We make upper-limb prosthetic components and sell them from a catalogue to orthopaedic workshops. Clinics ask us for a right hand for adults, steered by muscle signals, that fits the forearm sockets their patients already wear.

1. We expect to sell 150 a year, in one size.
2. With the hand flat, it is at most 220 mm from wrist end to middle fingertip and 95 mm across the knuckles. It weighs at most 550 g with its wrist.
3. It must point, lie flat, pinch with thumb and two fingers, hold a key, and close round uneven things such as a jug handle. Finger joints move at 90 degrees a second.
4. One finger lifts 0.4 kg at its tip.
5. A grip holds with the power off. The hand carries a 23 kg bag, and any one finger 6 kg.
6. A fingertip takes a 30 N push on its pad without giving way. A harder knock must not break the finger.
7. It fits the Otto Bock kind of quick-disconnect socket: 41 mm plug, twenty 4 mm locking balls on a 38.4 mm circle, 6.8 mm above the plug's end, twenty keying teeth, and a 14 mm coaxial contact in the centre.
8. The wearer takes the hand off with the other hand and no tool, but gripping or twisting the wrist must not release it. The hand turns endlessly on the forearm in steps of at most 20 degrees, each holding 1.2 N m.
9. The forearm pack gives 7.4 V (6.5 to 8.4 V). The hand may draw 38 W at 7.4 V. Two muscle signals come through the same contact.
10. It bears rain and splashes, not dipping.
11. Fingers are soft to the touch, with no open gap at their bends.
12. We are a machine shop with a few bench fitters. Any mould must be loaded and opened by hand.

# The design

**What the loads ask of a finger**

I start with the middle finger, the longest. Its tip is loaded 91 mm from the knuckle and 53 mm from the middle joint. If both joints bend together, one to one, the tip moves as if on a lever of 91 + 53 = 144 mm. Lifting 0.4 kg then asks 3.9 N x 0.144 m = 0.56 N m at the knuckle. A 30 N push asks 4.3 N m. A bag handle lies in the crook, about 36 mm from the knuckle, so 6 kg asks 60 N x 0.036 m = 2.2 N m. The motor has to supply only the first of these. The others must be held with no current.

**Five motors, and where they fit**

One motor for several fingers would save mass, but closing round a jug handle means that each finger stops where it touches, so a shared motor needs a differential. I give each digit its own motor. At 1 A each, five take 37 W, and with the electronics 38 W. A sixth to swing the thumb would bring the motors to 44 W, so the wearer sets the thumb's swing by hand.

The drive is a 10 mm coreless gearmotor, 37 mm long, with a 72:1 head and an encoder. With its coupling and worm it reaches 53.5 mm from the knuckle axis. The middle finger's first bone is 41 mm long, so the drive can't lie in it. The four finger drives stand in the palm, under their knuckles. The thumb has no middle joint, so the same drive fits inside it. There the wheel is fixed to the bracket, and the drive walks round it.

**Holding a grip without current**

Bevel gears would leave the whole grip to a brake in each digit. A single-start worm on a 25-tooth wheel turns the corner and holds by friction, so a brake only has to back it up. The worm's pitch diameter is 5.8 mm, which gives a lead angle of 4.9 degrees.

- Torque: 2.4 mN m x 72 x 0.73 x 25 x 0.35 = 1.1 N m at 1 A, and 0.66 N m at the rated 0.6 A.
- Speed: 27,000 rpm / (72 x 25) = 15 rpm, or 90 degrees a second.
- Thrust: 1.1 N m / 6.27 mm = 175 N along the worm.

That thrust is much for a ball bearing on a 3 mm journal, so the worm runs in bronze bushes. In a grip its end presses on a set screw, which also sets the end float. Worm and wheel are hardened steel. The wheel's throat wraps the worm, so the teeth meet along lines.

A rigid wheel would pass every knock to the teeth: 100 N on the fingertip would be 14 N m. I put a tolerance ring between wheel and axle that slips at 4.5 N m. That is twice what the bag asks, and just over the 4.3 N m of the 30 N push. After a slip the finger's count is wrong, so the controller zeroes it at the open stop on each full opening.

**The middle joint**

A tendon only pulls, and its return spring would take from the grip. A link pulls and pushes. It runs from a pin behind the knuckle axis to a pin on the palm side of the middle joint. Over 90 degrees at the knuckle, the middle finger's joint turns 91. The link pulls hardest with the finger flat, where its arm is 3.1 mm and the tip's lever 134 mm. At the motor's peak the tip then gives 1.1 / 0.134 = 8.2 N, and the link pulls 8.2 x 53 / 3.1 = 140 N. Its weakest section is at the eye, 1.8 x 1.2 mm, which sees 65 MPa. A 30 N push with the finger just off its stops asks more: 30 x 53 / 3.1 = 510 N, or 240 MPa, still well below the 1,000 MPa or so at which hard stainless strip yields.

First bones are milled from 7075 aluminium, because they carry the axle's six-lobed head, the joint pin and the open stop. Tip bones are sintered nylon, glued over an aluminium lever that takes both pins. Each finger wears one silicone skin, 1.2 mm thick over the tip and the middle joint, so the bend shows no gap. The skins come from three-part moulds that a fitter loads and opens by hand.

**A chassis from knuckle to wrist**

The shells carry none of the bag. An aluminium bridge holds the four drives, two ribs join it to a base plate, and three M3 screws tie the plate to the wrist. Each finger stands on a 10 mm pilot and one M3 screw. With 6 kg on a bent finger, its housing tips about its heel, 3.2 mm from the screw: 60 N x 39 mm / 3.2 mm = 730 N. A 30 N push on the pad of a flat middle finger acts 108 mm above the foot and asks more: 30 N x 108 mm / 3.2 mm = 1,010 N. An M3 screw's preload of about 2 kN covers both.

Both shells are sintered nylon. They have lips, bosses and pockets facing several ways, which would need loose cores in a hand-opened mould. The board stands on the ribs behind the motors. Each motor lead has its own keyed plug. The thumb's lead crosses the swing axis under a cover that holds its slack.

**The thumb's swing**

Friction holds the thumb at any angle over 68 degrees. Four disc springs press the bracket on a bronze washer with about 490 N, and a nut sets the swing to 0.8 N m. A washer keyed on the post's flats keeps the swing from turning that nut. Setting the thumb puts about 1.1 N m on the wrist, so the wrist's clicks must hold more.

**A wrist that lets go only when asked**

The socket fixes the balls. They stand 0.7 mm proud of the cage, on the lands of a hardened ring. Turning this ring 9 degrees brings flutes 0.8 mm deep under them, and they sink flush. Two springs alone would let a firm twist open it, so the outer ring's free end has a square tooth in a notch of the cage. A fingernail lifts it, and only then does the ring turn.

The hand turns on a bronze ring pressed in the cage and also hangs from it: 230 N on 320 mm² is 0.7 MPa. Eight ball plungers drop into twenty holes, 18 degrees apart. A 2.5 mm ball in a 1.6 mm hole resists sideways with 0.83 of its spring force. At the plungers' lower limit of 12 N that is 8 x 12 x 0.83 x 17.4 mm = 1.4 N m before friction.

**Keeping rain out**

Each knuckle cap is bedded in silicone round the wheel's slot. Closed-cell foam, 2 mm wide and squeezed by 0.6, closes the gap between each finger's housing and the shells. The board is coated.

**Building and mending**

Each finger is built and run on the bench, then screwed to the bridge. Base plate, wrist, board and palm shell follow, then the thumb, and last the back shell. Three screws free the back shell and open the way to the board and plugs. With the thumb, both shells and the board off, one M3 screw under the bridge frees a whole finger.

**Check against the brief**

1. Volume, 150 a year: met. The shaped parts are machined, cut or sintered, and the skins and palm pad come from hand moulds.
2. Size: met, at 197 mm flat and 84 mm across the knuckles. Mass: 490 g by estimate without brakes and cuffs, to be weighed with them.
3. Grips: met in movement. Speed: 90 degrees a second at the motor's rated speed and 7.4 V; under load, to be tested. Missed at 6.5 V, where it falls to about 90 x 6.5 / 7.4 = 79: that needs a faster winding or a lower gear ratio, and either cuts the 0.66 N m for the lift to about 0.58.
4. Lift of 0.4 kg: met as drawn, 0.56 of 0.66 N m on the longest finger; to be tested with the brakes and cuffs named below, which may take no more than the 0.1 N m left, or about 0.02 once the drive is fast enough at 6.5 V.
5. Grip without power: missed. The worm holds at rest only while its friction stays above 0.08, a thin margin in grease, and vibration may creep it open. Both bags and the 30 N push depend on that too. A dropped bag or hot jug can hurt, so before release each drive needs a brake that lets the motor turn the worm but not the load, and takes no current. It should take the coupling's place, since a longer drive would need a longer thumb, and it may cost some torque. Still to be worked out is how it holds 4.3 N m / 25 = 0.17 N m, which is what a 30 N push on a fingertip puts on a worm without friction, in a 5.5 mm bore and 6.6 mm of length. A bag of 6 kg on a finger asks half of that, 2.2 N m / 25 = 0.088 N m. Strength with 6 kg on one finger: met, at 2.2 of 4.5 N m at the ring. The 23 kg bag puts 5.75 kg on each finger if they share it evenly.
6. A 30 N push: 4.3 of 4.5 N m, so the ring's scatter decides; to be tested. If it slips too early, a stronger ring must come with a thicker link. Harder knocks: off its stops, the ring slips, but I estimate that a knock on the finger's back brings the link within about a tenth of buckling; to be tested. On the pad of a flat finger the stops bypass the ring, and above 2,000 N x 3.2 / 108 = 59 N the housing's foot lifts. It needs a wider heel or a second screw before release.
7. Socket: the sizes given are met. The groove and teeth must still be tried in a real socket.
8. Release: no tool, and a catch that a grip draws further in; to be tested. Steps: met, 18 degrees and at least 1.4 N m. Endless turning: met, as the wrist has no end stop and the coaxial contact turns with it.
9. Supply: 38 W at 7.4 V with every motor at its 1 A limit, which leaves almost nothing for the scatter of those limits, so the controller must also cap their total. Muscle signals: met, both come in through the six-ring coaxial contact.
10. Rain and splashes: to be tested.
11. Soft fingers: met. Closed bends: met at the middle joints, missed at the knuckles, where a narrow running gap stays open round each cap and, on a flat finger, a wider pocket on the palm side. Before release a thin silicone cuff must span each knuckle, with the skins thinned to let it pass between the fingers, and room for its fold when the finger closes. The model doesn't have the brakes or the cuffs yet: it still has the couplings and the unthinned skins, with no room for the fold.
12. Hand-worked moulds: met.

I accept some weak spots. Index and middle finger pinch with only about 16 N together, which is the price of 10 mm motors. The small worm's wear life needs an endurance run. The thumb doesn't bend in the middle, and grip force is read only from motor current.

design.py (build123d, millimetres) builds the pieces and their assembly, and ends with product, the parts list, where each made piece names the folder of its shop programs. Its other words: bodies: what moves as one, the first standing still; joins: how the copies of a body hold; joints: a tree, each at 0 in the pose drawn; stops: copies that meet at the end of a range; loops: pins that close a linkage; couples: gears, screws, belts and cables; followers: pushed along until they touch; springs: their two ends; cables: drawn only; order: each copy with the way it comes from, and how far; show: about six seconds of the product at work; stands: false if it is held, hung or bolted down; mounted: what a wall, door or bench holds; part_of: the larger machine; limbs: a latch, tab or flap that bends as part of its piece; carries: the load of its use; yearly: how many are made in a year; spec: the ratings, loads, sizes and flows of such a product; drives: what moves each axis; tools: tool points with their payload. Part 1 of 3:

FILE: design.py
"""Myoelectric right hand: five worm drives, coupled middle joints, a thumb that swings by hand, a quick-disconnect wrist."""
import math
from functools import cache

from build123d import *


LEAD_IN = 0.3
M2_CLEAR, M3_CLEAR, M2_HEAD, M3_HEAD = 2.4, 3.4, 4.4, 6
PRINT_PLAY = 0.2  # round whatever a sintered piece slips over

# ---- Digits. A knuckle's frame: origin on the axle in the middle of the drive housing, X along the axle, Y to the palm, Z to a finger's tip, but away from the thumb's.
SKIN = 1.2  # silicone over tip bones and middle joints; it is a thicker pad round the first bones
NAIL_W, NAIL_BACK, NAIL_DEEP = 10.5, 7, 0.4
TIP_ROUND = 6
# rows: y, z and x of the centre line, width, depth, fullness (2 is an ellipse), from the knuckle to the round tip
# joint: y and z of the middle joint; bend: the finger's heading there
FINGERS = {
    "Index": dict(at=(-23, -3.5, 93), fan=0, size="wide", joint=(12, 41), bend=30, rows=[
        (0, 0, -1.2, 21.6, 20.8, 4.5), (1.5, 9, -1.3, 20.6, 19, 3.4), (3.8, 18, -1.6, 17.6, 17, 2.7), (6.4, 28, -2, 16.4, 16, 2.5), (12.8, 41, -2.3, 16, 16.2, 2.5),
        (21.3, 50.5, -2.3, 15, 14.4, 2.4), (29.3, 59, -2.3, 14.8, 14, 2.4), (37.5, 66.5, -2.4, 14.2, 12.6, 2.4), (44, 73, -2.6, 13.2, 11, 2.5)]),
    "Middle": dict(at=(-0.7, -6.5, 97.5), fan=0, size="wide", joint=(9, 40), bend=28, rows=[
        (0, 0, -1.2, 21.6, 20.8, 4.5), (0.8, 9, -1.4, 20.6, 19, 3.4), (2, 18, -1.6, 18, 17.2, 2.7), (4.5, 28, -2, 17, 16.4, 2.5), (9.6, 40, -2.3, 17, 17, 2.5),
        (18.8, 51.5, -2.7, 15.6, 15, 2.4), (29, 63, -3.2, 15.2, 14.2, 2.4), (39, 71, -4.1, 14.2, 12.6, 2.4), (46.5, 78, -4.4, 13, 10.6, 2.4)]),
    "Ring": dict(at=(21.6, -6.5, 95.5), fan=0, size="wide", joint=(10, 39), bend=27, rows=[
        (0, 0, -1.2, 21.6, 20.8, 4.5), (1, 9, -1.3, 20.4, 19, 3.4), (2.8, 18, -1.7, 17.8, 17, 2.7), (5.6, 28, -1.9, 16.2, 16, 2.5), (10.5, 39, -2.2, 16.4, 16.4, 2.5),
        (16, 49, -2.2, 15.4, 14.8, 2.4), (23, 58, -2.4, 15, 14, 2.4), (32.5, 65.5, -2.8, 14, 12.6, 2.4), (38.5, 71, -2.9, 12.4, 10.6, 2.4)]),
    "Little": dict(at=(40.5, 5, 94), fan=7, size="narrow", joint=(5.5, 31), bend=25, rows=[
        (0, 0, -0.5, 17.4, 18.6, 4.5), (0.7, 8, -0.6, 17.4, 17.2, 3.4), (1.8, 15, -1.1, 16.6, 15.8, 2.8), (3.4, 23, -2.2, 15.2, 15, 2.6), (6.3, 31, -2.8, 14.6, 15.4, 2.6),
        (10.8, 39, -2.8, 13.6, 13.6, 2.4), (16.5, 46.5, -2.5, 13, 12.8, 2.4), (25.5, 52.5, -2.5, 11.8, 11, 2.4), (32, 57.5, -2.6, 10.4, 9.4, 2.3)]),
}
# r: the knuckle's radius; cap: its cover, along the axle
# The first bone: inner and outer faces of its fork, the radii of its cheeks and its tail, its waist's back and front, and stations (length, left, right) at which it narrows
SIZES = {"wide": dict(r=10.4, cap=(-8.2, 5.8), fork=(-8.4, 6), outer=(-9.8, 7.5), cheek=7.2, tail=9.9, waist=[(-5.9, 14), (2.3, 14)], taper=[(6, -9.8, 7.5), (12, -9.4, 6.8), (23, -8.1, 3.6)]),
         "narrow": dict(r=9.3, cap=(-4.6, 4.6), fork=(-6.3, 5), outer=(-7.5, 6.5), cheek=6.7, tail=9.4, waist=[(-5, 12), (3.1, 12)], taper=[(6, -7.5, 6.5), (13, -7.5, 6.2), (25, -8.1, 2.6)])}
CROWN, CAP_GAP, NOTCH_ARCH = 0.7, 0.4, 1.5
KNUCKLE_RANGE, JOINT_RANGE = (-22, 68), (-28, 78)
THUMB_ROWS = [(4, -2, 0, 19.2, 20.8, 3.1), (5.3, -14, 0, 19.2, 20.9, 3), (6.2, -24, 0, 19, 20.2, 2.5), (7, -33, 0, 18.6, 20.6, 2.4), (9, -43, 0, 17.6, 18.8, 2.3), (10.7, -52, 0, 16.8, 17.2, 2.3), (11.4, -58.5, 0, 14.6, 14.6, 2.2)]
THUMB_ROUND, THUMB_ROOT, THUMB_RANGE = 9, 9.3, (-15, 45)
THUMB_BEAD, BEAD_DEEP = (-62.5, -60.5), 0.8  # the ring by which the thumb's skin holds on its core; it lies in the solid tip, beyond the lead's bowl

# ---- First bone, middle joint and link
CHEEK_R, SLOT_CORNER, TOWER_AT = 3.4, 1.6, 11.8
CHANNEL, CHANNEL_FLOOR, CHANNEL_OPEN, EYE_ROOM = (-6.3, -3.1), -2.3, 0.58, (-2, 6.4)  # the link's channel is open right through over that share of the bone
PIN, PIN_L, PIN_PLAY, PIN_PRESS, DRIFT = 2.5, 10, 0.05, 0.02, 2
LINK_PIN, PIN_SHANK, SHANKS = 3, 2.5, {"Ground pin": 2.4, "Link pin": 4.8}  # a link's pins are pressed in up to their shoulders
PIN_EDGE, PIN_TIP, PIN_LEAD = 0.3, 0.15, 0.1  # larger lead-ins would shorten the seat, and leave the shoulder no land
GROUND_R, GROUND_ANGLE, TIP_LEVER, TIP_PIN_ANGLE = 4.9, -30, 4.7, 68  # the link's arm at the middle joint is 2.9 open, 4.7 in a pinch and 3.7 closed
# A knock on a finger's back slips its tolerance ring at 540 to 600 N in the link; the links buckle at 670 to 1200 N, their ends taken as hinged
LINK_T, LINK_W, LINK_EYE, LINK_X, SIDE_PLAY = 1.2, 4.4, 2.4, -6.1, 0.2
NECK_W, NECK_L = 3, (5.5, 9)  # the link's necks pass cap and joint pin: where they end, and where it has its full width
LEVER_X, LEVER_HUB, LEVER_EYE, TANG = (-4.8, 0.3), 3, 2.3, (23, 17, 2.4)  # tang: heading, distance, radius
# A flat finger rests on two stops, so that a push from the palm's side passes by link, pins and gears: 200 MPa on their faces for 50 N at the tip
HEEL, HEEL_R = [(-117, 2.7), (-98, 4.1)], 1.2  # at the middle joint, the lever's heel lands on the bone: heading and distance of the ends of its flat sole
CHOCK_X, CHOCK_L, CHOCK_R, CHOCK_NOSE = 7.5, 5, (7.5, 9.8), 0.5  # at the knuckle, the bone's tail lands on a chock on the housing's side, straight under the axle
TAIL_HEADING, TAIL_LAND, TAIL_ROOT, CHOCK_WAY = 180 - KNUCKLE_RANGE[0], 8, 0.8, (68, 227)  # the skin is open between the headings that the chock sweeps
LEVER_CORNER, TANG_WAIST = 2.1, (1.5, 9.2)  # the tang's palm side is hollowed for the skin's fold: to so far from its axis, and so far along
JOINT_GAP, RELIEF_BACK, RELIEF_PALM, GLUE_GAP = 0.3, 16, 40, 0.15
FOLD_ANGLE, FOLD_ROOM, FOLD_START, FOLD_Y = 14, 9.4, (7, 14), 0.6  # the skin is thin, and both bones give way, where the finger folds

# ---- Drive module, the same in all five digits
# The wheel's throat wraps the worm, so that the flanks meet along lines 2.8 long: 820 MPa at the rating and 1050 at the peak, on one tooth; the pair is hardened, lapped together, and runs in MoS2 grease
MODULE, TEETH, BACKLASH, WHEEL_W, WHEEL_HUB = 0.5, 25, 0.06, 4, (10.6, 4.5)
WHEEL_D, WHEEL_SHIFT = 14, 0.45  # beside the throat the teeth stay thick, at this profile shift
THROAT_HALF, THROAT_R, TIP_CLEAR, ROOT_CLEAR = 1.7, 3, 0.1, 0.06  # its half width, its radius on the tips, and the clearances to the worm's root and crest
WORM_PITCH_D, WORM_HALF, WORM_Y = 5.8, 3, 9.2
LEAD_ANGLE = math.degrees(math.asin(MODULE / WORM_PITCH_D))  # under 5 degrees: it holds a grip without current
WORM_LEAD = math.pi * MODULE / math.cos(math.radians(LEAD_ANGLE))
WORM_D, WORM_ROOT, WORM_GAP = 6.5, 4.65, 0.33  # a stub thread: 1.4 teeth in mesh
WHEEL_PITCH_D = TEETH * WORM_LEAD / math.pi
THROAT_AT = WORM_Y - WORM_ROOT / 2 - TIP_CLEAR + THROAT_R
# A tolerance ring on the axle's hard, ground seat slips at 4.5 N m: twice what a bag of 6 kg asks of a finger, and before teeth, link or pins yield
SLIP_SEAT, WHEEL_BORE, SLIP_W, SLIP_T, SLIP_WAVES, SLIP_PRESS = 8, 8.8, 4.4, 0.25, 20, 0.03
# A grip pushes the worm's pivot up against the float screw, which sets its end float; opening, its shoulder runs on the thrust bush
WORM_JOURNALS, WORM_SHOULDER, SHOULDER_Z, WORM_TOP, WORM_TAIL, FLAT_START, D_FLAT = (3, 2.5), 4.4, -3.6, 5.3, -9.8, -6.5, 1
END_FLOAT, FLOAT_SCREW, CHAMBER_D, WORM_BUSH_D, WORM_BUSH_Z, THRUST_FLANGE, THRUST_L = 0.06, (3, 3), 7, 5, (3.3, 5), (6.5, 0.8), 2.7
HOUSING_W, HEAD_R, FOOT_Z, HEEL_Y, TOWER_Z, TOWER_RAMP = 9.6, 7.2, -14, -3.2, 8.3, (5.4, 7.4)
SLOT_W, SLOT_FLOOR, SLOT_END, WINDOW, WINDOW_FLOOR, SLOT_R = 4.6, 5, -8.4, 6.2, 6.9, 2.1
# Against rain and splashes, a cap is bedded in silicone all round the wheel's slot, and closed-cell foam, squeezed 30%, shuts the gap between a housing and the shells
HOOD, SKIRT = (5.6, 8.4), (3, 0.8, -8.9)  # a cap's upper end: y and z; its lower end: half width, thickness, z
GASKET_W, GASKET_T, GASKET_SQUEEZE, GASKET_GRIP = 2, 3, 0.6, 0.05
SLEEVE_THREAD, NOSE_THREAD, FINE_PITCH, SLEEVE_TAP_Z, SLEEVE_DRILL_Z = 8, 6, 0.5, -9, -8.2
MOTOR_D, MOTOR_L, MOTOR_Z, MOTOR_NOSE, MOTOR_SHAFT, SLEEVE_FLATS = 10, 37, -16.5, 3, 3.5, 9
PILOT_BORE, MOTOR_ROOM, PILOT_END = MOTOR_D + 0.05, MOTOR_D + 0.6, MOTOR_Z + 0.2  # only the sleeve locates a drive; its gearmotor hangs free
COUPLING_D, COUPLING_Z, D_PLAY = 4.8, (-13.2, -6.6), 0.04
JOURNALS, BUSH_D, BUSH_PRESS, BUSH_PLAY, RUN = (8.2, 4), (9.6, 5.6), 0.03, 0.05, 0.03  # pressing takes half of a bush's play
BUSH_L = (HOUSING_W - SLOT_W) / 2
LOBE_AT, LOBE_R, LOBE_PLAY, AXLE_FLANGE = 3.75, 1.6, 0.03, (11.6, 0.5)  # the axle's head has six lobes, which turn the fork, and a flange to stop on
WASHER_D, WASHER_T, WINDOW_D = 10, 1.6, 9

SWING_AT, THUMB_Z, THUMB_HEADING, THUMB_LEAN = (-9.3, 18.8), 41.5, 68, 43.5
SWING_RANGE = (-12, 56)  # at its inner stop the thumb meets index and middle finger
HUB_AT, HUB_R, HUB_Z, BOSS_R, FORK_END = (-1, -22.5), 8.4, (-8.2, 3.3), 7.8, -16.4
CHIN, CHIN_END, FOOT_START, BROW_Y = (-3, -10.7), -11.2, -13.4, -12.5
BRACKET_EDGE, ANCHOR_W, ANCHOR_L, ANCHOR_PIN, ANCHOR_ANGLE, ANCHOR_T = 1, 8, 5.6, 5.2, 222, 1
FLANGE_SEAT, FLANGE_LEAD = AXLE_FLANGE[0] + 2 * SIDE_PLAY, 0.6
ANCHOR_DOWEL, ANCHOR_SEAT, ANCHOR_TRACK = (2, 6), 2.02, (2.2, 1.7)  # the dowel is set in retaining compound; the track's width and depth
POST_D, POST_L, POST_THREAD, POST_STUD, POST_RELIEF = 6, 14.5, 5, 7, (4.3, 1)
POST_TOP, POST_FLATS, KEY_T, KEY_PLAY = 4, 5, 1, 0.15  # its top has a fine thread and two flats, which take a spanner and key a washer, so that no swing turns the nut
NUT_D, NUT_T, NUT_SLOT = 8, 2, (1, 0.8)
# Four springs DIN 2093 A 12.5 in series, drawn as clamped. The nut is set, and later taken up, until the thumb swings at 0.8 N m: about 490 N, and 14 N at its tip.
# That puts 1.1 N m on the wrist, half of what its plungers hold
CLUTCH_D, CLUTCH_T, SPRINGS, SPRING_D, SPRING_T, SPRING_CONE, SPRING_SEAT = 16, 0.8, 4, (6.2, 12.5), 0.7, 0.14, (13.4, 4.5)
STOP_PIN, STOP_PRESS, STOP_R, STOP_ANGLE, STOP_SEAT, STOP_SLOT = (3, 8), 0.02, 5.5, 240, 5, (3.2, 2.5)
MAGNET, MAGNET_Z, MAGNET_SUNK, RECESS_GAP, RECESS_WALL, RECESS_FLOOR = (5, 3), -4.5, 0.5, 0.6, 1.5, 30.3
# The cover of the thumb's lead, on the bracket's palm side: its thickness, wall, top, back end, the front of its roof, and the headings between which the lead leaves for the thumb
COVER_T, COVER_WALL, COVER_TOP, COVER_BACK, ROOF_FRONT, COVER_MOUTH = 3, 0.9, 8.5, -24.4, -16.6, (-35, 52)
COVER_SCREWS, COVER_THREAD, COVER_SUNK, COVER_ROOM, ROOF_TOP = [(-18.6, -4.2), (-8.2, -6.8)], 3.4, 0.3, 12.2, 9

# ---- Chassis
PLATE_Z, PLATE_HALF, PLATE_Y, PLATE_BACK, EAR_R, PILOT = (25, 32.5), 20.2, (-10.5, 13), -17, 8, (12, 2)
RIB_X, RIB_T, RIB_Y, RIB_SCREWS, RIB_SIDE_Z, RIB_WINDOW, RIB_RELIEF = 11, 5, (-9, 7), (-5.5, 3.5), (45, 61), (-3.5, 1.5, 42, 64), 1
BRIDGE_Z, PAD_R, GRIP = (73, 79), {"Index": 6, "Middle": 6.5, "Ring": 6.5, "Little": 6.5}, 3
BRIDGE_WEB = [(-27.8, -9), (-10, -10.5), (26.4, -10.5), (38, 1.5), (38, 16), (24, 7.5), (-27.8, 7.5)]
BOARD, BOARD_AT, BOARD_R = (42, 38, 1), (1, 53), 1.5
# sockets on the board: edge, height, kind; kinds: width, depth, height (JST SH, Molex Pico-Lock)
SOCKETS = {"Index": (-1, 45.5, "Motor"), "Middle": (-1, 55.5, "Motor"), "Ring": (1, 56, "Motor"), "Little": (1, 66, "Motor"), "Thumb": (-1, 65.5, "Motor"), "Wrist": (1, 43, "Wrist"), "Reed": (-1, 37.5, "Reed")}
SOCKET_SIZES = {"Motor": (8, 4.3, 2.9), "Wrist": (12.8, 6.2, 2), "Reed": (4, 4.3, 2.9)}
SOCKET_BACK, PLUG_OUT, LEAD_BEND, REED = 0.6, 2, 3.5, (2.4, 2.8, 10)

# ---- Quick-disconnect wrist plug of the Otto Bock kind, with a coaxial socket
CAGE_D, SEAT_D, CAGE_Z, SEAT_Z = 41, 40.6, (0.4, 15), 11.4
BALLS, BALL_D, BALL_R, BALL_Z, BALL_TURN, BALL_WINDOW = 20, 4, 19.2, 6.8, 5, 3.6
LOCK_D, LOCK_Z, LOCK_GAP, LOCK_TURN = 46, (11.6, 15), 95, -7
CAGE_GROOVE = (39.8, 0.5)  # diameter and width, over the step
COLLAR_Z, COLLAR_D, BEAD_D, NECK_D, COLLAR_GROOVE = 15.1, 43, 42.2, 40.4, (19.6, 20.1, 41)
CAGE_BORE, BALL_HOLE, BALL_LIP_R = 34.8, 4.1, 19.95
TOOTH_GAP, TOOTH_R, TOOTH_Z = 2.5, 18.4, 2.4  # the forearm socket's toothed ring enters the cage's lower end and keys it
PLUG_D, PLUG_FLANGE, SPIGOT_D, SPIGOT_Z = 32.8, (36.6, 1.6, 2.9), 30, 16.6
BEARING_SEAT, BEARING_TOP, BEARING_EDGE, BEARING_PRESS = (37, 3.9), 4.7, 0.2, 0.07  # the bronze ring in which the hand turns and hangs
# The balls stand on the race ring's lands. Half a pitch of the lock ring brings its flutes under them: they sink flush and the hand comes off
RACE_D, RACE_BORE, RELEASE, FLUTE_DEEP, FLUTE_R, FLUTE_FLANK = 2 * BALL_R - BALL_D, 30.6, 180 / BALLS, 0.8, 2.1, 25
DOGS, DOG_W, DOG_DEEP, SPOKE_W, SPRING_SPOKES = 4, 3, 1.5, 2.4, (-65, 100)  # two spokes bear on springs, the third between them ends the turn
# The ring's free end is a catch: its square tooth lies in a notch of the cage, and a grip or a twist only draws it further in. The ring turns once a fingernail lifts that end
CATCH_AT, CATCH_W, CATCH_DEEP, CATCH_PLAY, CATCH_NAIL = -41, 3.5, 1, 0.4, 1
CATCH_ROOT, CATCH_LIFT, LOCK_PLACE = -3, 6, Rot(0, 0, -25)  # the angle about which it bends, and by how much: 1.4 at the tooth, for 4 N and 1.4% of strain
LOCK_SPRING, LOCK_SPRING_R = dict(wire=0.4, outer=2.4, active_coils=12, free_length=11.5, fitted_length=10), 18.55
INDEX_D, INDEX_T, INDEX_PLAY, DETENT_R, DETENT_HOLE = (31, 38.2), 1, 0.1, 17.4, 1.6
# Eight plungers, each 15 N in its hole, hold the wrist with 2.1 N m
PLUNGER_D, PLUNGER_L, PLUNGER_BALL, PLUNGER_STROKE, PLUNGER_Z, PLUNGER_ANGLES = 4, 9, 2.5, 0.8, 15.25, (36, 72, 126, 162, 216, 252, 306, 342)
BOLT_R, BOLT_ANGLES, BOLT_SEAT = 11.3, (52, 128, 270), 4.6
COAX_D, COAX_Z, COAX_FLANGE, COAX_BORE, LEAD_BORE = 14, (1, 19), (16, 1.5), 7, 9
CORD, GLAND = 1, (16.4, 0.8)  # an O-ring 14 x 1, squeezed 20%, seals and holds the socket's flange

# ---- Shells: plan outlines at each height, from the crease on the thumb's side round the back to the palm
SHELL_ROWS = {
    22: [(-18.9, -14.8), (-10.5, -19.9), (-3, -21.7), (7, -21), (15.5, -17), (22, -10.5), (23.5, 0), (23, 9), (19, 16), (13, 21), (4, 25), (-8, 29), (-17, 24), (-21.5, 13), (-23.5, 3), (-23, -8)],
    25: [(-19.7, -16.4), (-11.5, -20.8), (-3, -22.6), (7.5, -22), (17, -18), (24.3, -11), (27, 0), (27, 10), (23, 18), (15, 22.5), (4, 26.5), (-8, 30.2), (-18, 25), (-22.7, 13), (-25.7, 3), (-25.1, -8)],
    31: [(-21, -16.8), (-13, -20.5), (-3.5, -22.4), (8, -22), (18.5, -18), (26.3, -11), (31.5, 0), (34, 11), (30, 20), (19, 22.5), (6, 25), (-8, 29), (-18, 24), (-24, 13), (-27.7, 3), (-26.8, -8)],
    40: [(-22.9, -16.8), (-14.5, -20), (-4.5, -22), (8, -21.8), (20.5, -18.2), (29.8, -11.3), (36.5, 0), (41.8, 12), (36.5, 22), (24, 20.5), (9, 18), (-7, 19), (-19, 17), (-27.5, 12), (-31.7, 3), (-30.4, -8)],
    52: [(-25.7, -16.5), (-16.5, -19.2), (-5.5, -21.3), (8.5, -21.3), (22.5, -18.4), (33.5, -11.5), (40.3, 0.5), (44.2, 12.5), (38, 22.5), (26, 20.5), (11, 14.5), (-6, 13.5), (-20.5, 14.6), (-29.5, 12), (-33.3, 3), (-33.2, -8)],
    66: [(-28.2, -15.7), (-18.5, -18.3), (-7, -20.4), (9.5, -20.7), (25, -18.6), (37, -11.6), (43.8, 1), (46.8, 13), (40, 23.2), (28, 21.3), (13, 14.2), (-6, 13), (-21, 14.7), (-29.5, 12), (-33.3, 3), (-34.1, -8)],
    80: [(-29.5, -15.2), (-20, -17.5), (-8, -19.7), (10, -20.2), (27, -19), (39.3, -11.8), (46, 1), (48.5, 13), (41, 23.4), (29, 21.8), (14, 14.5), (-6, 13), (-21, 14.7), (-29.5, 12), (-33.3, 3), (-34.4, -8)],
    95: [(-30.3, -14.7), (-20.5, -17.1), (-8.5, -19.2), (10.5, -19.8), (28.5, -19.3), (41, -11.8), (47.5, 1), (49, 13), (41.5, 23), (29, 21.8), (14, 14.5), (-6, 13), (-21, 14.7), (-29.5, 12), (-33.3, 3), (-34.5, -8)],
}
CREASE, CREASE_FADE, RIM_EDGE = 18, 12, 0.8  # the crease's angle, and the height over which it fades toward the wrist; the round of the upper edge
SHELL_TOP = [(-36, 86.3), (5, 92.8), (50, 88.8)]  # x, z: the arch of the back shell's upper edge
SHELL_HEM = [(-19, 22.5), (-13, 24.8), (15, 24.8), (20, 21.5)]  # x, z: its lower edge over the wrist
SHELL_SCREW_X, SHELL_SCREW_Z, SHELL_SCREW_SEAT = (-16.8, 18.2), 30, -15
WALL, LIP, LIP_Z, SHELL_GAP, BOSS_D, FINGER_GAP = 2, 1.4, (45, 72), 0.3, 6.8, 0.7
INDEX_BULGE = 0.8  # the wall that closes the thumb's recess round the index finger's drive
SEAM = [(-50, 2), (28.6, 2), (31.4, 13), (60, 13)]  # in plan
PALM_SCREWS, PALM_SCREW_SEAT = [(RIB_X, RIB_SIDE_Z[0]), (RIB_X, RIB_SIDE_Z[1]), (-RIB_X, RIB_SIDE_Z[1])], 8.5
GRIP_PAD, PAD_SUNK, PAD_PROUD = [(2.5, 77), (2.5, 66.5), (17, 66.5), (17, 44), (34, 44), (39, 77)], 0.7, 0.8
TOP_SCREW, TOP_SCREW_SEAT, TOP_PILOT = (10.4, 81.5), 12.4, (1.6, 7)  # ties the shells together between the middle and ring drives
LEAD_D, LEAD_AT = 1.6, (4.5, 6.6)  # the thumb's six cores lie in a round sheath; it leaves the palm so far along the recess, and so high over the thumb's pivot
LEAD_GROMMET = (1.5, 3.2, 5.4, 1)  # bore, which grips the lead; hole, flange, its thickness
GROMMET, GROMMET_SQUEEZE = (5, 11.6, 6, 7), 0.4  # bore, head, its height, depth in the collar

BRACKET = Pos(*SWING_AT, THUMB_Z) * Rot(0, 0, THUMB_HEADING) * Pos(-HUB_AT[0], -HUB_AT[1], 0)
ALONG_X = Rot(0, 90, 0)
LEAD_PLACE = Pos(*SWING_AT, THUMB_Z) * Rot(0, 0, THUMB_HEADING - SWING_RANGE[0]) * Pos(-HUB_R - RECESS_GAP, *LEAD_AT) * ALONG_X
DIGITS = [*FINGERS, "Thumb"]
CUT = Mode.SUBTRACT
BOTTOM = (Align.CENTER, Align.CENTER, Align.MIN)


# ---- Shapes that several pieces share
def way(angle, length=1.0, start=(0, 0)):
    """A point in the YZ plane, at an angle from +Z toward +Y."""
    return start[0] + length * math.sin(math.radians(angle)), start[1] + length * math.cos(math.radians(angle))


def between(keys, rows, s):
    """The row at s, on smooth curves that pass through the given rows and never overshoot them."""
    rates = [[(v - u) / (t - r) for u, v in zip(a, b)] for a, b, r, t in zip(rows, rows[1:], keys, keys[1:])]
    slopes = [rates[0], *([2 * p * q / (p + q) if p * q > 0 else 0 for p, q in zip(a, b)] for a, b in zip(rates, rates[1:])), rates[-1]]
    k = max(0, min(sum(key <= s for key in keys), len(keys) - 1) - 1)
    h = keys[k + 1] - keys[k]
    t = (s - keys[k]) / h
    return [(1 + 2 * t) * (1 - t) ** 2 * a + t * (1 - t) ** 2 * h * p + t * t * (3 - 2 * t) * b + t * t * (t - 1) * h * q for a, b, p, q in zip(rows[k], rows[k + 1], slopes[k], slopes[k + 1])]


def ring(points):
    return Wire([Edge.make_spline(points, periodic=True, parameters=list(range(len(points) + 1)))])


def creased_ring(points, angle):
    """A closed plan outline that is smooth but for a kink at its first point."""
    ahead, behind = points[1] - points[0], points[0] - points[-1]
    along = (ahead.normalized() + behind.normalized()).normalized()
    ends = [along.rotate(Axis.Z, angle / 2) * ahead.length, along.rotate(Axis.Z, -angle / 2) * behind.length]
    return Wire([Edge.make_spline([*points, points[0]], ends, parameters=list(range(len(points) + 1)), scale=False)])


def oval(y, z, x, width, depth, full, angle):
    """A digit's section, square to a centre line that heads at this angle."""
    points = []
    for k in range(20):
        c, s = math.cos(k * math.pi / 10), math.sin(k * math.pi / 10)
        r = (abs(c) ** full + abs(s) ** full) ** (-1 / full)
        points.append(Vector(x + s * r * width / 2, *way(angle + 90, c * r * depth / 2, (y, z))))
    return ring(points)


def polar(radius, angle, centre=(0, 0)):
    return centre[0] + radius * math.cos(math.radians(angle)), centre[1] + radius * math.sin(math.radians(angle))


def heading(a, b):
    return math.degrees(math.atan2(b[0] - a[0], b[1] - a[1]))


@cache
def digit(name, wall=0.0):
    """A digit's outer body, or what lies a wall's thickness inside it: a round knuckle, the shaft, a round tip."""
    rows, tip = (THUMB_ROWS, THUMB_ROUND) if name == "Thumb" else (FINGERS[name]["rows"], TIP_ROUND)
    keys = [0]
    for a, b in zip(rows, rows[1:]):
        keys.append(keys[-1] + math.dist(a[:2], b[:2]))
    count, shaft = round(keys[-1] / 4.5), []
    for k in range(count + 1):
        s = keys[-1] * k / count
        y, z, x, width, depth, full = between(keys, rows, s)
        angle = heading(between(keys, rows, max(s - 6, 0)), between(keys, rows, min(s + 6, keys[-1])))
        shaft.append((y, z, x, width - 2 * wall, depth - 2 * wall, full, angle))
    root, end = [], []
    if name != "Thumb":
        y, z, x, width, depth, full, angle = shaft[0]
        for turn in (82, 70, 55, 38, 20):
            s, c = math.sin(math.radians(turn)), math.cos(math.radians(turn))
            root.append((*way(angle, -s * depth / 2), x, width * (1 - s ** full) ** (1 / full), depth * c, 2 + (full - 2) * c, angle))
    y, z, x, width, depth, full, angle = shaft[-1]
    for turn in (25, 45, 62, 75, 85):
        s, c = math.sin(math.radians(turn)), math.cos(math.radians(turn))
        end.append((*way(angle, s * (tip - wall), (y, z)), x, width * c ** 0.85, depth * c, full, angle))
    return Solid.make_loft([oval(*row) for row in root + shaft + end])


@cache
def palm(wall=0.0):
    """The body of both shells, or what lies a wall's thickness inside it."""
    keys = list(SHELL_ROWS)
    rows = [[v for point in row for v in point] for row in SHELL_ROWS.values()]
    low, high = keys[0], keys[-1]
    wires = []
    for k in range(17):
        z = low + (high - low) * (k / 16) ** 1.5
        here, above = ([Vector(*row[i:i + 2], h) for i in range(0, len(row), 2)] for h in (z, z + 0.5) for row in [between(keys, rows, h)])
        points = []
        for i, p in enumerate(here):
            along = (here[(i + 1) % len(here)] - p).normalized() + (p - here[i - 1]).normalized()
            inward = Vector(-along.Y, along.X, 0).normalized()
            points.append(p + inward * wall * math.hypot(1, 2 * (above[i] - p).dot(inward)))
        wires.append(creased_ring(points, CREASE * min(1, (z - low) / CREASE_FADE)))
    return Solid.make_loft(wires)


def knuckle(name):
    """Where a digit's drive stands in the hand."""
    if name == "Thumb":
        return BRACKET * Rot(180 - THUMB_LEAN, 0, 0)
    return Pos(FINGERS[name]["at"]) * Rot(0, FINGERS[name]["fan"], 0)


def size_of(name):
    return SIZES["narrow" if name == "Thumb" else FINGERS[name]["size"]]


GROUND_PIN = way(GROUND_ANGLE, GROUND_R)


def bone_length(name):
    return math.hypot(*FINGERS[name]["joint"])


def bone_heading(name):
    return heading((0, 0), FINGERS[name]["joint"])


def bone_frame(name):
    """A first bone is drawn upright, from its knuckle to its middle joint."""
    return Rot(-bone_heading(name), 0, 0)


def tip_pin(name):
    return way(bone_heading(name) + TIP_PIN_ANGLE, TIP_LEVER, FINGERS[name]["joint"])


def link_length(name):
    return math.dist(GROUND_PIN, tip_pin(name))


def joint_turn(name, turn):
    """How far the link turns the middle joint when the knuckle turns so far."""
    joint, ground = FINGERS[name]["joint"], way(GROUND_ANGLE - turn, GROUND_R)
    reach = math.dist(joint, ground)
    corner = math.degrees(math.acos((reach ** 2 + TIP_LEVER ** 2 - link_length(name) ** 2) / (2 * reach * TIP_LEVER)))
    return (heading(joint, ground) - corner) % 360 - bone_heading(name) - TIP_PIN_ANGLE


def touch(point, radius, side, centre=(0, 0)):
    """Where a line from the point touches a circle."""
    return way(heading(centre, point) + side * math.degrees(math.acos(radius / math.dist(centre, point))), radius, centre)


def outline(points):
    """A face through these corners, in any order of turning."""
    area = sum(a[0] * b[1] - a[1] * b[0] for a, b in zip(points, [*points[1:], points[0]]))
    return Face(Wire.make_polygon(points if area > 0 else points[::-1]))


def disc(radius, at=(0, 0)):
    return Face(Wire.make_circle(radius, Plane((*at, 0))))


def arm(hub, angle, length, radius):
    """A hub about the origin and a round end, with the tangents between them."""
    end, flare = way(angle, length), math.degrees(math.acos((hub - radius) / length))
    return disc(hub) + disc(radius, end) + outline([way(angle - flare, hub), way(angle - flare, radius, end), way(angle + flare, radius, end), way(angle + flare, hub)])


def rounded_box(left, right, low, high, radius):
    with BuildSketch() as box:
        with Locations(((left + right) / 2, (low + high) / 2)):
            RectangleRounded(right - left, high - low, min(radius, (right - left) / 2 - 0.01))
    return box.sketch


def sector(centre, start, end, reach=110):
    return outline([centre, *(way(start + (end - start) * k / 4, reach, centre) for k in range(5))])


def prism(shape, plane, start, end):
    """A sketch or face, drawn on that plane, from start to end along the plane's normal."""
    solids = [Solid.extrude(plane.offset(start) * face, plane.z_dir * (end - start)) for face in shape.faces()]
    return solids[0] if len(solids) == 1 else Compound(solids)


def across(shape, start, end):
    return prism(shape, Plane.YZ, start, end)


def upright(shape, start, end):
    return prism(shape, Plane.XY, start, end)


def through(shape, start, end):
    """A shape in x and z, from one y to another."""
    return prism(shape, Plane.XZ, -start, -end)


def turned(profile):
    """A solid about Z from corners (diameter, z)."""
    return Solid.revolve(Plane.XZ * outline([(d / 2, z) for d, z in profile]), 360, Axis.Z)


def broken(profile, *corners, by=LEAD_IN):
    """A turned profile with these corners chamfered."""
    out = []
    for k, (d, z) in enumerate(profile):
        if k in corners:
            for other in (profile[k - 1], profile[(k + 1) % len(profile)]):
                f = by / math.hypot((other[0] - d) / 2, other[1] - z)
                out.append((d + (other[0] - d) * f, z + (other[1] - z) * f))
        else:
            out.append((d, z))
    return out


def mouth(d, at, into, size=LEAD_IN):
    """The lead-in of a bore, at a point and pointing into the piece."""
    return Solid.make_cone(d / 2 + size, d / 2, size, Plane(at, z_dir=into))


def blind(d, at, into, depth):
    """A tapped hole: the thread, three pitches of core hole under it, and the drill's point."""
    core = d - {2: 0.4, 3: 0.5}[d]
    end = depth + 3 * (d - core)
    return Plane(at, z_dir=into) * turned([(0, 0), (d, 0), (d, depth), (core, depth), (core, end), (0, end + 0.18 * core)])


def lobes(gap=0.0):
    """The six-lobed outline of an axle's head."""
    hollow_at = LOBE_AT * math.cos(math.pi / 6) + math.sqrt(4 * LOBE_R ** 2 - LOBE_AT ** 2 / 4)
    edges = []
    for k in range(12):
        radii = ((hollow_at, LOBE_AT), (LOBE_AT, hollow_at))[k % 2 == 0]
        centre = Vector(way(30 * k, radii[0]))
        r = LOBE_R + (gap if k % 2 == 0 else -gap)
        a, b = (centre + (Vector(way(30 * (k + side), radii[1])) - centre).normalized() * r for side in (1, -1))
        edges.append(Edge.make_three_point_arc(a, way(30 * k, radii[0] + (r if k % 2 == 0 else -r)), b))
    return Face(Wire(edges))


def hexagon(flats):
    return outline([way(30 + 60 * k, flats / math.sqrt(3)) for k in range(6)])


def d_shape(gap=0.0):
    return disc(WORM_JOURNALS[0] / 2 + gap) & outline([(-2, -2), (D_FLAT + gap, -2), (D_FLAT + gap, 2), (-2, 2)])


# ---- Drive module
@cache
def housing_side(gap=0.0):
    with BuildSketch() as side:
        Circle(HEAD_R + gap)
        heel, front = HEEL_Y - gap, WORM_Y + HOUSING_W / 2 + gap
        top, tower, bevel = HEAD_R + gap, TOWER_Z + gap, TOWER_Z - HEAD_R
        add(outline([(heel, 0), (heel, FOOT_Z), (front, FOOT_Z), (front, top), (front - bevel, tower), (TOWER_RAMP[1], tower), (TOWER_RAMP[0], top), (0, top)]))
        for corner in ((heel, -HEAD_R), (TOWER_RAMP[0], top)):
            fillet(side.vertices().sort_by_distance(corner)[0], 3.2 - gap)
    return side.sketch


@cache
def housing_plan(gap=0.0):
    with BuildSketch() as plan:
        with Locations((0, WORM_Y)):
            Circle(HOUSING_W / 2 + gap)
            Rectangle(HOUSING_W + 2 * gap, 20, align=(Align.CENTER, Align.MAX))
    return plan.sketch


@cache
def chock_outline():
    with BuildSketch() as chock:
        Rectangle(CHOCK_L, CHOCK_R[1], align=(Align.MIN, Align.MAX))
        Circle(CHOCK_R[0], mode=CUT)
        fillet(chock.vertices().sort_by(Axis.Y)[2:], CHOCK_NOSE)
    return chock.sketch


def foot_outline(gap):
    """Round a housing's foot."""
    foot = housing_plan() & outline([(-20, HEEL_Y), (20, HEEL_Y), (20, 20), (-20, 20)])
    return Face(foot.face().outer_wire().offset_2d(gap))


def make_knuckle_gasket():
    with BuildPart() as gasket:
        extrude(foot_outline(GASKET_W) - foot_outline(-GASKET_GRIP), GASKET_T, dir=(0, 0, 1))
    return gasket.part


def wheel_slot(low, high):
    return rounded_box(-SLOT_W / 2, SLOT_W / 2, low, high, SLOT_R)


def make_drive_housing(thumb=False):
    """A finger's takes the link's pin and has the chock; the thumb's has a track for the anchor pin, which ends its bend both ways."""
    half, core = HOUSING_W / 2, SLEEVE_THREAD - FINE_PITCH
    with BuildPart() as housing:
        add(across(housing_side(), -half, half))
        add(upright(housing_plan(), FOOT_Z - 1, TOWER_Z + 1), mode=Mode.INTERSECT)
        for side, d in zip((1, -1), BUSH_D):
            add([across(disc(d / 2), 0, side * half), mouth(d, (side * half, 0, 0), (-side, 0, 0))], mode=CUT)
        if thumb:
            add(across(anchor_track(), -half, ANCHOR_TRACK[1] - half), mode=CUT)
        else:
            add([across(disc(PIN_SHANK / 2, GROUND_PIN), -half, 0), mouth(PIN_SHANK, (-half, *GROUND_PIN), (1, 0, 0), PIN_LEAD)], mode=CUT)
            add(across(chock_outline(), half, CHOCK_X))
        add(through(wheel_slot(SLOT_END, TOWER_Z + 4), -HEAD_R - 1, SLOT_FLOOR), mode=CUT)
        add(through(wheel_slot(-WINDOW, WINDOW), 0, WINDOW_FLOOR), mode=CUT)
        with Locations((0, WORM_Y)):
            add(turned([(0, FOOT_Z), (SLEEVE_THREAD, FOOT_Z), (SLEEVE_THREAD, SLEEVE_TAP_Z), (core, SLEEVE_TAP_Z), (core, SLEEVE_DRILL_Z), (CHAMBER_D, SLEEVE_DRILL_Z + (core - CHAMBER_D) / 2),
                        (CHAMBER_D, WORM_BUSH_Z[0]), *((WORM_BUSH_D, z) for z in WORM_BUSH_Z), (FLOAT_SCREW[0], WORM_BUSH_Z[1]), (FLOAT_SCREW[0], TOWER_Z), (0, TOWER_Z)]), mode=CUT)
        add(upright(disc(1.5), FOOT_Z, SLOT_END + 1.5), mode=CUT)  # M3
    return housing.part


# bore, seat, length
BUSHES = {"Large bush": (JOURNALS[0], BUSH_D[0], BUSH_L), "Small bush": (JOURNALS[1], BUSH_D[1], BUSH_L), "Worm bush": (WORM_JOURNALS[1], WORM_BUSH_D, WORM_BUSH_Z[1] - WORM_BUSH_Z[0])}
BUSH_EDGE, THRUST_Z = 0.15, SHOULDER_Z - END_FLOAT / 2


def make_bush(name):
    bore, seat, length = BUSHES[name]
    with BuildPart() as bush:
        add(turned(broken([(bore, 0), (seat + BUSH_PRESS, 0), (seat + BUSH_PRESS, length), (bore, length)], 1, 3, by=BUSH_EDGE)))
    return bush.part


THRUST_PROFILE = broken([(WORM_JOURNALS[0], -THRUST_L), (WORM_BUSH_D + BUSH_PRESS, -THRUST_L), (WORM_BUSH_D + BUSH_PRESS, -THRUST_FLANGE[1]), (THRUST_FLANGE[0], -THRUST_FLANGE[1]),
                         (THRUST_FLANGE[0], 0), (WORM_JOURNALS[0], 0)], 1, 5, by=BUSH_EDGE)


def make_thrust_bush():
    with BuildPart() as bush:
        add(turned(THRUST_PROFILE))
    return bush.part


WORM_SHANK, WORM_NECK, PIVOT_EDGE = WORM_JOURNALS[0] - BUSH_PLAY, WORM_JOURNALS[1] - BUSH_PLAY, 0.4
WORM_PROFILE = broken([(0, WORM_TAIL), (WORM_SHANK, WORM_TAIL), (WORM_SHANK, SHOULDER_Z), (WORM_SHOULDER, SHOULDER_Z), (WORM_SHOULDER, -WORM_HALF), (WORM_D, -WORM_HALF),
                       (WORM_D, WORM_HALF), (WORM_NECK, WORM_HALF), (WORM_NECK, WORM_TOP), (0, WORM_TOP)], 1, 8, by=PIVOT_EDGE)


def make_worm():
    """Single start, right hand, 20 degree flanks; at z = 0 the groove faces +X."""
    root, out = WORM_ROOT / 2, WORM_D / 2 + 0.1
    wide = WORM_GAP / 2 + (out - root) * math.tan(math.radians(20))
    section = Plane.XZ * outline([(root, -WORM_GAP / 2), (out, -wide), (out, wide), (root, WORM_GAP / 2)])
    groove = Solid.sweep(section, Wire([Edge.make_helix(WORM_LEAD, WORM_LEAD, root)]), is_frenet=True)
    with BuildPart() as worm:
        add(Rot(0, 0, 37) * turned(WORM_PROFILE))
        for k in range(-3, 3):
            add(Pos(0, 0, k * WORM_LEAD) * groove, mode=CUT, clean=False)
        with Locations((D_FLAT, 0, FLAT_START)):
            Box(2, 4, 5, align=(Align.MIN, Align.CENTER, Align.MAX), mode=CUT)
    return worm.part


def wheel_teeth():
    """The thick involute teeth beside the throat."""
    pitch_r, helix = WHEEL_PITCH_D / 2, math.radians(LEAD_ANGLE)
    pressure = math.atan(math.tan(math.radians(20)) / math.cos(helix))
    base, root, tip = pitch_r * math.cos(pressure), pitch_r - (1.25 - WHEEL_SHIFT) * MODULE, WHEEL_D / 2
    half = lambda r: (math.pi / 2 + 2 * WHEEL_SHIFT * math.tan(math.radians(20))) / TEETH + math.tan(pressure) - pressure - math.tan(a := math.acos(min(base / r, 1))) + a
    point = lambda r, a: polar(r, math.degrees(a))
    edges = []
    for k in range(TEETH):
        mid, step = 2 * math.pi * k / TEETH, 2 * math.pi / TEETH
        rise, fall = ([point(r, mid + side * half(r)) for r in (root, (root + tip) / 2, tip)] for side in (-1, 1))
        edges += [Edge.make_three_point_arc(*rise), Edge.make_three_point_arc(rise[2], point(tip, mid), fall[2]), Edge.make_three_point_arc(*fall[::-1]),
                  Edge.make_three_point_arc(fall[0], point(root, mid + step / 2), point(root, mid + step - half(root)))]
    return Face(Wire(edges))


def throat_flank(side, z, height):
    """A point of a flank that the worm's thread sweeps out in the gap about +X; height is 0 at the thread's crest, and 1 just outside the wheel."""
    def thread(x):
        r = math.hypot(WORM_Y - x, z)
        return WORM_LEAD * math.asin(z / r) / math.tau + side * ((WORM_LEAD - WORM_GAP + BACKLASH) / 2 - (r - WORM_ROOT / 2) * math.tan(math.radians(20)))

    pitch_r, crest, step = WHEEL_PITCH_D / 2, WORM_Y - math.sqrt(WORM_D ** 2 / 4 - z ** 2), 1e-4
    x = crest + height * (WHEEL_D / 2 - crest)
    y = (pitch_r - x) * step / (thread(x + step) - thread(x))  # they touch where the normal passes through the pitch point
    return Vector(x, y, z).rotate(Axis.Z, math.degrees((thread(x) - y) / pitch_r))


def throat_foot(side, z):
    """Where that flank meets the gap's floor."""
    low = throat_flank(side, z, 0)
    return Vector(*polar(WORM_Y - math.sqrt((WORM_D / 2 + ROOT_CLEAR) ** 2 - z ** 2), math.degrees(math.atan2(low.Y, low.X))), z)


def throat_gap():
    sections = []
    for z in (THROAT_HALF * k / 3 for k in range(-3, 4)):
        rise, fall = ([throat_flank(side, z, k / 5) for k in range(6)] for side in (-1, 1))
        floor = [fall[0], throat_foot(1, z), throat_foot(-1, z), rise[0]]
        sections.append(Wire([Edge.make_spline(rise, parameters=list(range(6))), Edge.make_line(rise[-1], fall[-1]), Edge.make_spline(fall[::-1], parameters=list(range(6))),
                              *(Edge.make_line(a, b) for a, b in zip(floor, floor[1:]))]))
    return Solid.make_loft(sections)


def make_worm_wheel():
    twist = math.degrees(WHEEL_W * math.tan(math.radians(LEAD_ANGLE)) / (WHEEL_PITCH_D / 2))
    with BuildPart() as wheel:
        add(Solid.extrude_linear_with_rotation(Pos(0, 0, -WHEEL_W / 2) * Rot(0, 0, -twist / 2) * wheel_teeth(), (0, 0, 0), (0, 0, WHEEL_W), twist))
        with PolarLocations(0, TEETH, 180 / TEETH):
            add(throat_gap(), mode=CUT)
        Torus(THROAT_AT, THROAT_R, mode=CUT)
        Cylinder(WHEEL_HUB[0] / 2, WHEEL_HUB[1])
        Hole(WHEEL_BORE / 2)
        add(mouth(WHEEL_BORE, (0, 0, WHEEL_HUB[1] / 2), (0, 0, -1)), mode=CUT)
    return wheel.part


def make_tolerance_ring():
    """A split band whose waves are squeezed between axle and wheel; drawn as fitted."""
    inner, crest = (SLIP_SEAT - SLIP_PRESS) / 2, (WHEEL_BORE + SLIP_PRESS) / 2
    with BuildPart() as band:
        Cylinder(inner + SLIP_T, SLIP_W)
        with PolarLocations(inner, SLIP_WAVES, 180 / SLIP_WAVES):
            Box(2, 0.7, SLIP_W - 1)
        Cylinder(crest, SLIP_W, mode=Mode.INTERSECT)
        Hole(inner)
        with Locations((inner, 0)):
            Box(2, 0.3, SLIP_W, mode=CUT)
    return band.part


AXLE_THREAD, AXLE_SHOULDER, AXLE_CONE = 4.5, -2.2, (7.65, -1.8)  # the cone leads the seat into the tolerance ring, and ends short of its waves


def axle_profile(size):
    (end, outer), inner = SIZES[size]["outer"], SIZES[size]["fork"][1]
    large, small, (flange, thick) = JOURNALS[0] - BUSH_PLAY, JOURNALS[1] - BUSH_PLAY, AXLE_FLANGE
    return broken([(0, end), (small, end), (small, AXLE_SHOULDER), (AXLE_CONE[0], AXLE_SHOULDER), (SLIP_SEAT, AXLE_CONE[1]), (SLIP_SEAT, SLOT_W / 2), (large, SLOT_W / 2 + LEAD_IN),
                   (large, inner), (flange, inner), (flange, outer + thick), (0, outer + thick)], 1)


def make_axle(size):
    (end, outer), inner = SIZES[size]["outer"], SIZES[size]["fork"][1]
    with BuildPart() as axle:
        add(turned(axle_profile(size)))
        add(upright(disc(AXLE_FLANGE[0]) - lobes(), inner, outer), mode=CUT)
        add(blind(2, (0, 0, end), (0, 0, 1), AXLE_THREAD + 1), mode=CUT)
    return axle.part


SINK = 4.5  # ISO 10642 M2
WASHER_PROFILE = broken([(2.2, 0), (WASHER_D, 0), (WASHER_D, WASHER_T), (SINK, WASHER_T), (2.2, WASHER_T - (SINK - 2.2) / 2)], 2)


def make_end_washer():
    with BuildPart() as washer:
        add(turned(WASHER_PROFILE))
    return washer.part


SLEEVE_RELIEF, SLEEVE_NOSE, SLEEVE_TIP, NOSE_TAP, SLEEVE_STEP = (7.2, 1), (CHAMBER_D - RUN, -9.6), THRUST_Z - THRUST_FLANGE[1], 4, -6.6
SLEEVE_PROFILE = broken([(NOSE_THREAD, MOTOR_Z), (MOTOR_D - RUN, MOTOR_Z), (MOTOR_D - RUN, FOOT_Z), (SLEEVE_RELIEF[0], FOOT_Z), (SLEEVE_RELIEF[0], FOOT_Z + SLEEVE_RELIEF[1]), (SLEEVE_THREAD, FOOT_Z + SLEEVE_RELIEF[1]),
                         (SLEEVE_THREAD, SLEEVE_NOSE[1] - 0.55), SLEEVE_NOSE, (SLEEVE_NOSE[0], SLEEVE_TIP), (WORM_BUSH_D, SLEEVE_TIP), (WORM_BUSH_D, SLEEVE_STEP), (NOSE_THREAD - FINE_PITCH, SLEEVE_STEP),
                         (NOSE_THREAD - FINE_PITCH, MOTOR_Z + NOSE_TAP), (NOSE_THREAD, MOTOR_Z + NOSE_TAP)], 1, 8, 9)


def make_motor_sleeve():
    """Shuts the worm in, carries its thrust bush and the gearmotor, and is the module's pilot."""
    with BuildPart() as sleeve:
        add(turned(SLEEVE_PROFILE))
        Box(SLEEVE_FLATS, 20, 40, mode=Mode.INTERSECT)
    return sleeve.part


COUPLING_MOUTH = 3.7
COUPLING_PROFILE = broken([(2 * D_FLAT, COUPLING_Z[0]), (COUPLING_D, COUPLING_Z[0]), (COUPLING_D, COUPLING_Z[1]), (2 * D_FLAT, COUPLING_Z[1])], 2)


def make_coupling():
    with BuildPart() as coupling:
        add(turned(COUPLING_PROFILE))
        add(upright(d_shape(D_PLAY), *COUPLING_Z), mode=CUT)
        add(mouth(2 * D_FLAT, (0, 0, COUPLING_Z[1]), (0, 0, -1), COUPLING_MOUTH / 2 - D_FLAT), mode=CUT)
    return coupling.part


def make_gearmotor():
    with BuildPart() as motor:
        low, gearhead, encoder = MOTOR_Z - MOTOR_L, MOTOR_Z - 14, MOTOR_Z - MOTOR_L + 4
        seams = [corner for z in (encoder, gearhead) for corner in ((MOTOR_D, z - 0.2), (MOTOR_D - 0.4, z), (MOTOR_D, z + 0.2))]
        add(turned(broken([(0, low), (MOTOR_D, low), *seams, (MOTOR_D, MOTOR_Z), (NOSE_THREAD, MOTOR_Z), (NOSE_THREAD, MOTOR_Z + MOTOR_NOSE),
                           (WORM_JOURNALS[0] + 0.06, MOTOR_Z + MOTOR_NOSE), (WORM_JOURNALS[0] + 0.06, MOTOR_Z - 3), (0, MOTOR_Z - 3)], 1)))
    return motor.part


def make_gearmotor_shaft():
    with BuildPart() as shaft:
        add(upright(disc(WORM_JOURNALS[0] / 2), MOTOR_Z - 2.9, MOTOR_Z + MOTOR_NOSE))
        add(upright(d_shape(), MOTOR_Z + MOTOR_NOSE, MOTOR_Z + MOTOR_NOSE + MOTOR_SHAFT))
        chamfer(shaft.faces().sort_by(Axis.Z)[-1].edges(), LEAD_IN)
    return shaft.part

def crowned(size, gap=0.0):
    """A knuckle's barrel about X."""
    (a, b), r, crown = size["cap"], size["r"] + gap, size.get("crown", CROWN)
    a, b = a - 0.75 * gap, b + 0.75 * gap
    rim = Wire([Edge.make_three_point_arc((a, r - crown), ((a + b) / 2, r), (b, r - crown)), *Wire.make_polygon([(b, r - crown), (b, 0), (a, 0), (a, r - crown)], close=False).edges()])
    return Solid.revolve(Face(rim), 360, Axis.X)


THUMB_CAP = dict(cap=(-4.8, 4.8), r=BOSS_R + 0.5, crown=0.1)


def make_cap(size, low=FOOT_Z):
    """Shuts the wheel's slot; it slides on from the back."""
    (front, top), (half, thick, hem), back = HOOD, SKIRT, HEEL_Y - PRINT_PLAY
    with BuildPart() as cap:
        add(crowned(size))
        add(across(outline([(front, -20), (20, -20), (20, 20), (front, 20)]), -12, 12), mode=CUT)
        add(across(outline([(-20, -20), (20, -20), (20, low), (-20, low)]), -12, 12), mode=CUT)
        add(across(outline([(0, 0), (front, 0), (front, top), (0, top)]), *(side * (HOUSING_W / 2 - 2 * PRINT_PLAY) for side in (-1, 1))))
        add(across(outline([(back - thick, 0), (HEEL_Y, 0), (HEEL_Y, hem), (back - thick, hem)]), -half, half))
        add(across(housing_side(PRINT_PLAY), -HOUSING_W / 2 - PRINT_PLAY, HOUSING_W / 2 + PRINT_PLAY), mode=CUT)
        if size["cap"][0] < LINK_X:
            with BuildSketch() as sweep:
                with Locations(GROUND_PIN):
                    Circle(LINK_EYE + 0.4)
                add(sector(way(225, LINK_EYE + 0.4, GROUND_PIN), -4, 100))
                add(outline([GROUND_PIN, way(180, LINK_EYE + 0.4, GROUND_PIN), (10, -1), (10, 5)]))
            add(across(sweep.sketch, LINK_X - 0.4, -HOUSING_W / 2), mode=CUT)
            add(across(disc(JOURNALS[1] / 2 + PRINT_PLAY), -12, 0), mode=CUT)
            add(across(rounded_box(-JOURNALS[0] / 2 - PRINT_PLAY, 12, -JOURNALS[0] / 2 - PRINT_PLAY, JOURNALS[0] / 2 + PRINT_PLAY, JOURNALS[0] / 2), 0, 12), mode=CUT)
            add(across(outline([(-JOINT_GAP, 0), (20, 0), (20, -20), (-JOINT_GAP, -20)]), 0, 12), mode=CUT)  # for the chock
    return cap.part


# ---- Fingers
@cache
def link_outline(length):
    with BuildSketch() as link:
        half = [(0, NECK_W / 2), (NECK_L[0], NECK_W / 2), (NECK_L[1], LINK_W / 2)]
        edge = half + [(length - x, y) for x, y in half[::-1]]
        add(outline(edge + [(x, -y) for x, y in edge[::-1]]))
        with Locations((0, 0), (length, 0)):
            Circle(LINK_EYE)
        fillet([v for v in link.vertices() if 0 < v.X < length and abs(v.Y) > 1], 3)
    return link.sketch


def make_link(name):
    with BuildPart() as link:
        extrude(link_outline(link_length(name)), LINK_T)
        with Locations((0, 0), (link_length(name), 0)):
            Hole(LINK_PIN / 2)
    return link.part


def link_pin_profile(name):
    """The shoulder is at z = 0, the journal over it."""
    shank, journal, head = PIN_SHANK + PIN_PRESS, LINK_PIN - PIN_PLAY, -HOUSING_W / 2 - CHANNEL[0] - 0.1
    return broken(broken([(0, -SHANKS[name]), (shank, -SHANKS[name]), (shank, 0), (journal, 0), (journal, head), (0, head)], 4, by=PIN_EDGE), 1, by=PIN_TIP)


def make_link_pin(name):
    with BuildPart() as pin:
        add(turned(link_pin_profile(name)))
    return pin.part


@cache
def tower_room():
    """What the drive's tower and the cap's hood sweep in a finger as it closes."""
    top, front, turn = HEAD_R + 0.35, WORM_Y + HOUSING_W / 2 + 0.35, KNUCKLE_RANGE[1]
    reach, corner = math.hypot(top, front), way(90 - turn, HOOD[0] / 2, way(-turn, HOOD[1] + JOINT_GAP))
    with BuildSketch() as room:
        Circle(reach)
        add(outline([way(-turn, top), corner, way(90 - turn, 30, corner), (30, -30), (-3, -30)]), mode=Mode.INTERSECT)
        Circle(top)
    with BuildPart() as sweep:
        add(across(room.sketch, -HOUSING_W / 2 - 0.3, HOUSING_W / 2 + 0.2))
    return sweep.part


@cache
def notch(kind):
    """The opening of a finger's fork, round its knuckle cap."""
    size = SIZES[kind]
    a, b, top = size["cap"][0] - 0.3, size["cap"][1] + 0.3, size["r"] - 1.6
    with BuildSketch() as arch:
        with BuildLine():
            ThreePointArc((a, top - NOTCH_ARCH * (b - a) / 14), ((a + b) / 2, top), (b, top - NOTCH_ARCH * (b - a) / 14))
            Polyline((b, top - NOTCH_ARCH * (b - a) / 14), (b, -30), (a, -30), (a, top - NOTCH_ARCH * (b - a) / 14))
        make_face()
    with BuildPart() as room:
        add(through(arch.sketch, -20, 20))
        add(crowned(size, CAP_GAP))
        add(tower_room())
    return room.part


@cache
def bone_side(name):
    length, r = bone_length(name), size_of(name)["cheek"]
    (back, front), joint, neck = size_of(name)["waist"], (0, length), (FOLD_Y, length - FOLD_ROOM)
    with BuildSketch() as side:
        add([disc(r), disc(CHEEK_R, joint)])
        add(outline([touch(back, r, -1), back, touch(back, CHEEK_R, 1, joint), (FOLD_Y, length), neck, front, touch(front, r, 1)]))
        fillet([side.vertices().sort_by_distance(corner)[0] for corner in (back, front, neck)], 10)
        fillet(side.vertices().sort_by_distance((FOLD_Y, length - CHEEK_R))[0], 3.2)
    return side.sketch


@cache
def tail_outline(name):
    """The lobed cheek, with its tail."""
    r, tip, face = size_of(name)["cheek"], size_of(name)["tail"], TAIL_HEADING - bone_heading(name)
    land = way(face + TAIL_LAND, tip)
    with BuildSketch() as tail:
        add([disc(r), outline([(0, 0), way(face, tip), land, touch(land, r, 1)])])
        fillet(tail.vertices().sort_by_distance(way(face, r))[0], TAIL_ROOT)
    return tail.sketch


@cache
def bone_plan(name):
    taper = size_of(name)["taper"]
    stations = [(-12, *taper[0][1:]), *taper, (bone_length(name) + 12, *taper[-1][1:])]
    with BuildSketch() as plan:
        add(outline([(left, s) for s, left, _ in stations] + [(right, s) for s, _, right in stations[::-1]]))
        fillet([v for v in plan.vertices() if abs(v.Y - taper[-1][0]) < 0.01], 6)
    return plan.sketch


@cache
def bone_blank(name):
    with BuildPart() as blank:
        add(across(bone_side(name), -12, 12))
        add(across(tail_outline(name), size_of(name)["fork"][1], 12))
        add(through(bone_plan(name), -12, 12), mode=Mode.INTERSECT)
    return blank.part


def bone_slots(name):
    """Cut right through, from the palm's side: the fork, the way for the drive's tower, and the start of the link's channel."""
    size, tower = size_of(name), HOUSING_W / 2 + SIDE_PLAY
    return (rounded_box(*size["fork"], -14, size["r"] + CAP_GAP + SIDE_PLAY, SLOT_CORNER), rounded_box(-tower, tower, -12, TOWER_AT + tower, tower),
            rounded_box(*CHANNEL, 0, CHANNEL_OPEN * bone_length(name), SLOT_CORNER))


def heel_floor(name):
    """The tip lever's heel lands on it when the finger is flat."""
    return bone_length(name) + min(way(angle + joint_turn(name, KNUCKLE_RANGE[0]), distance)[1] for angle, distance in HEEL) - HEEL_R


def channel_floor(name):
    return rounded_box(*CHANNEL, CHANNEL_OPEN * bone_length(name) - 4, bone_length(name), SLOT_CORNER)


JOINT_SLOT = (CHANNEL[0], LEVER_X[1] + SIDE_PLAY)


def joint_slots():
    """Cut from the bone's end: right across for the tip lever, and deeper on the palm's side for the link's eye."""
    return [rounded_box(*JOINT_SLOT, back, 8, SLOT_CORNER) for back in (-8, EYE_ROOM[0])]
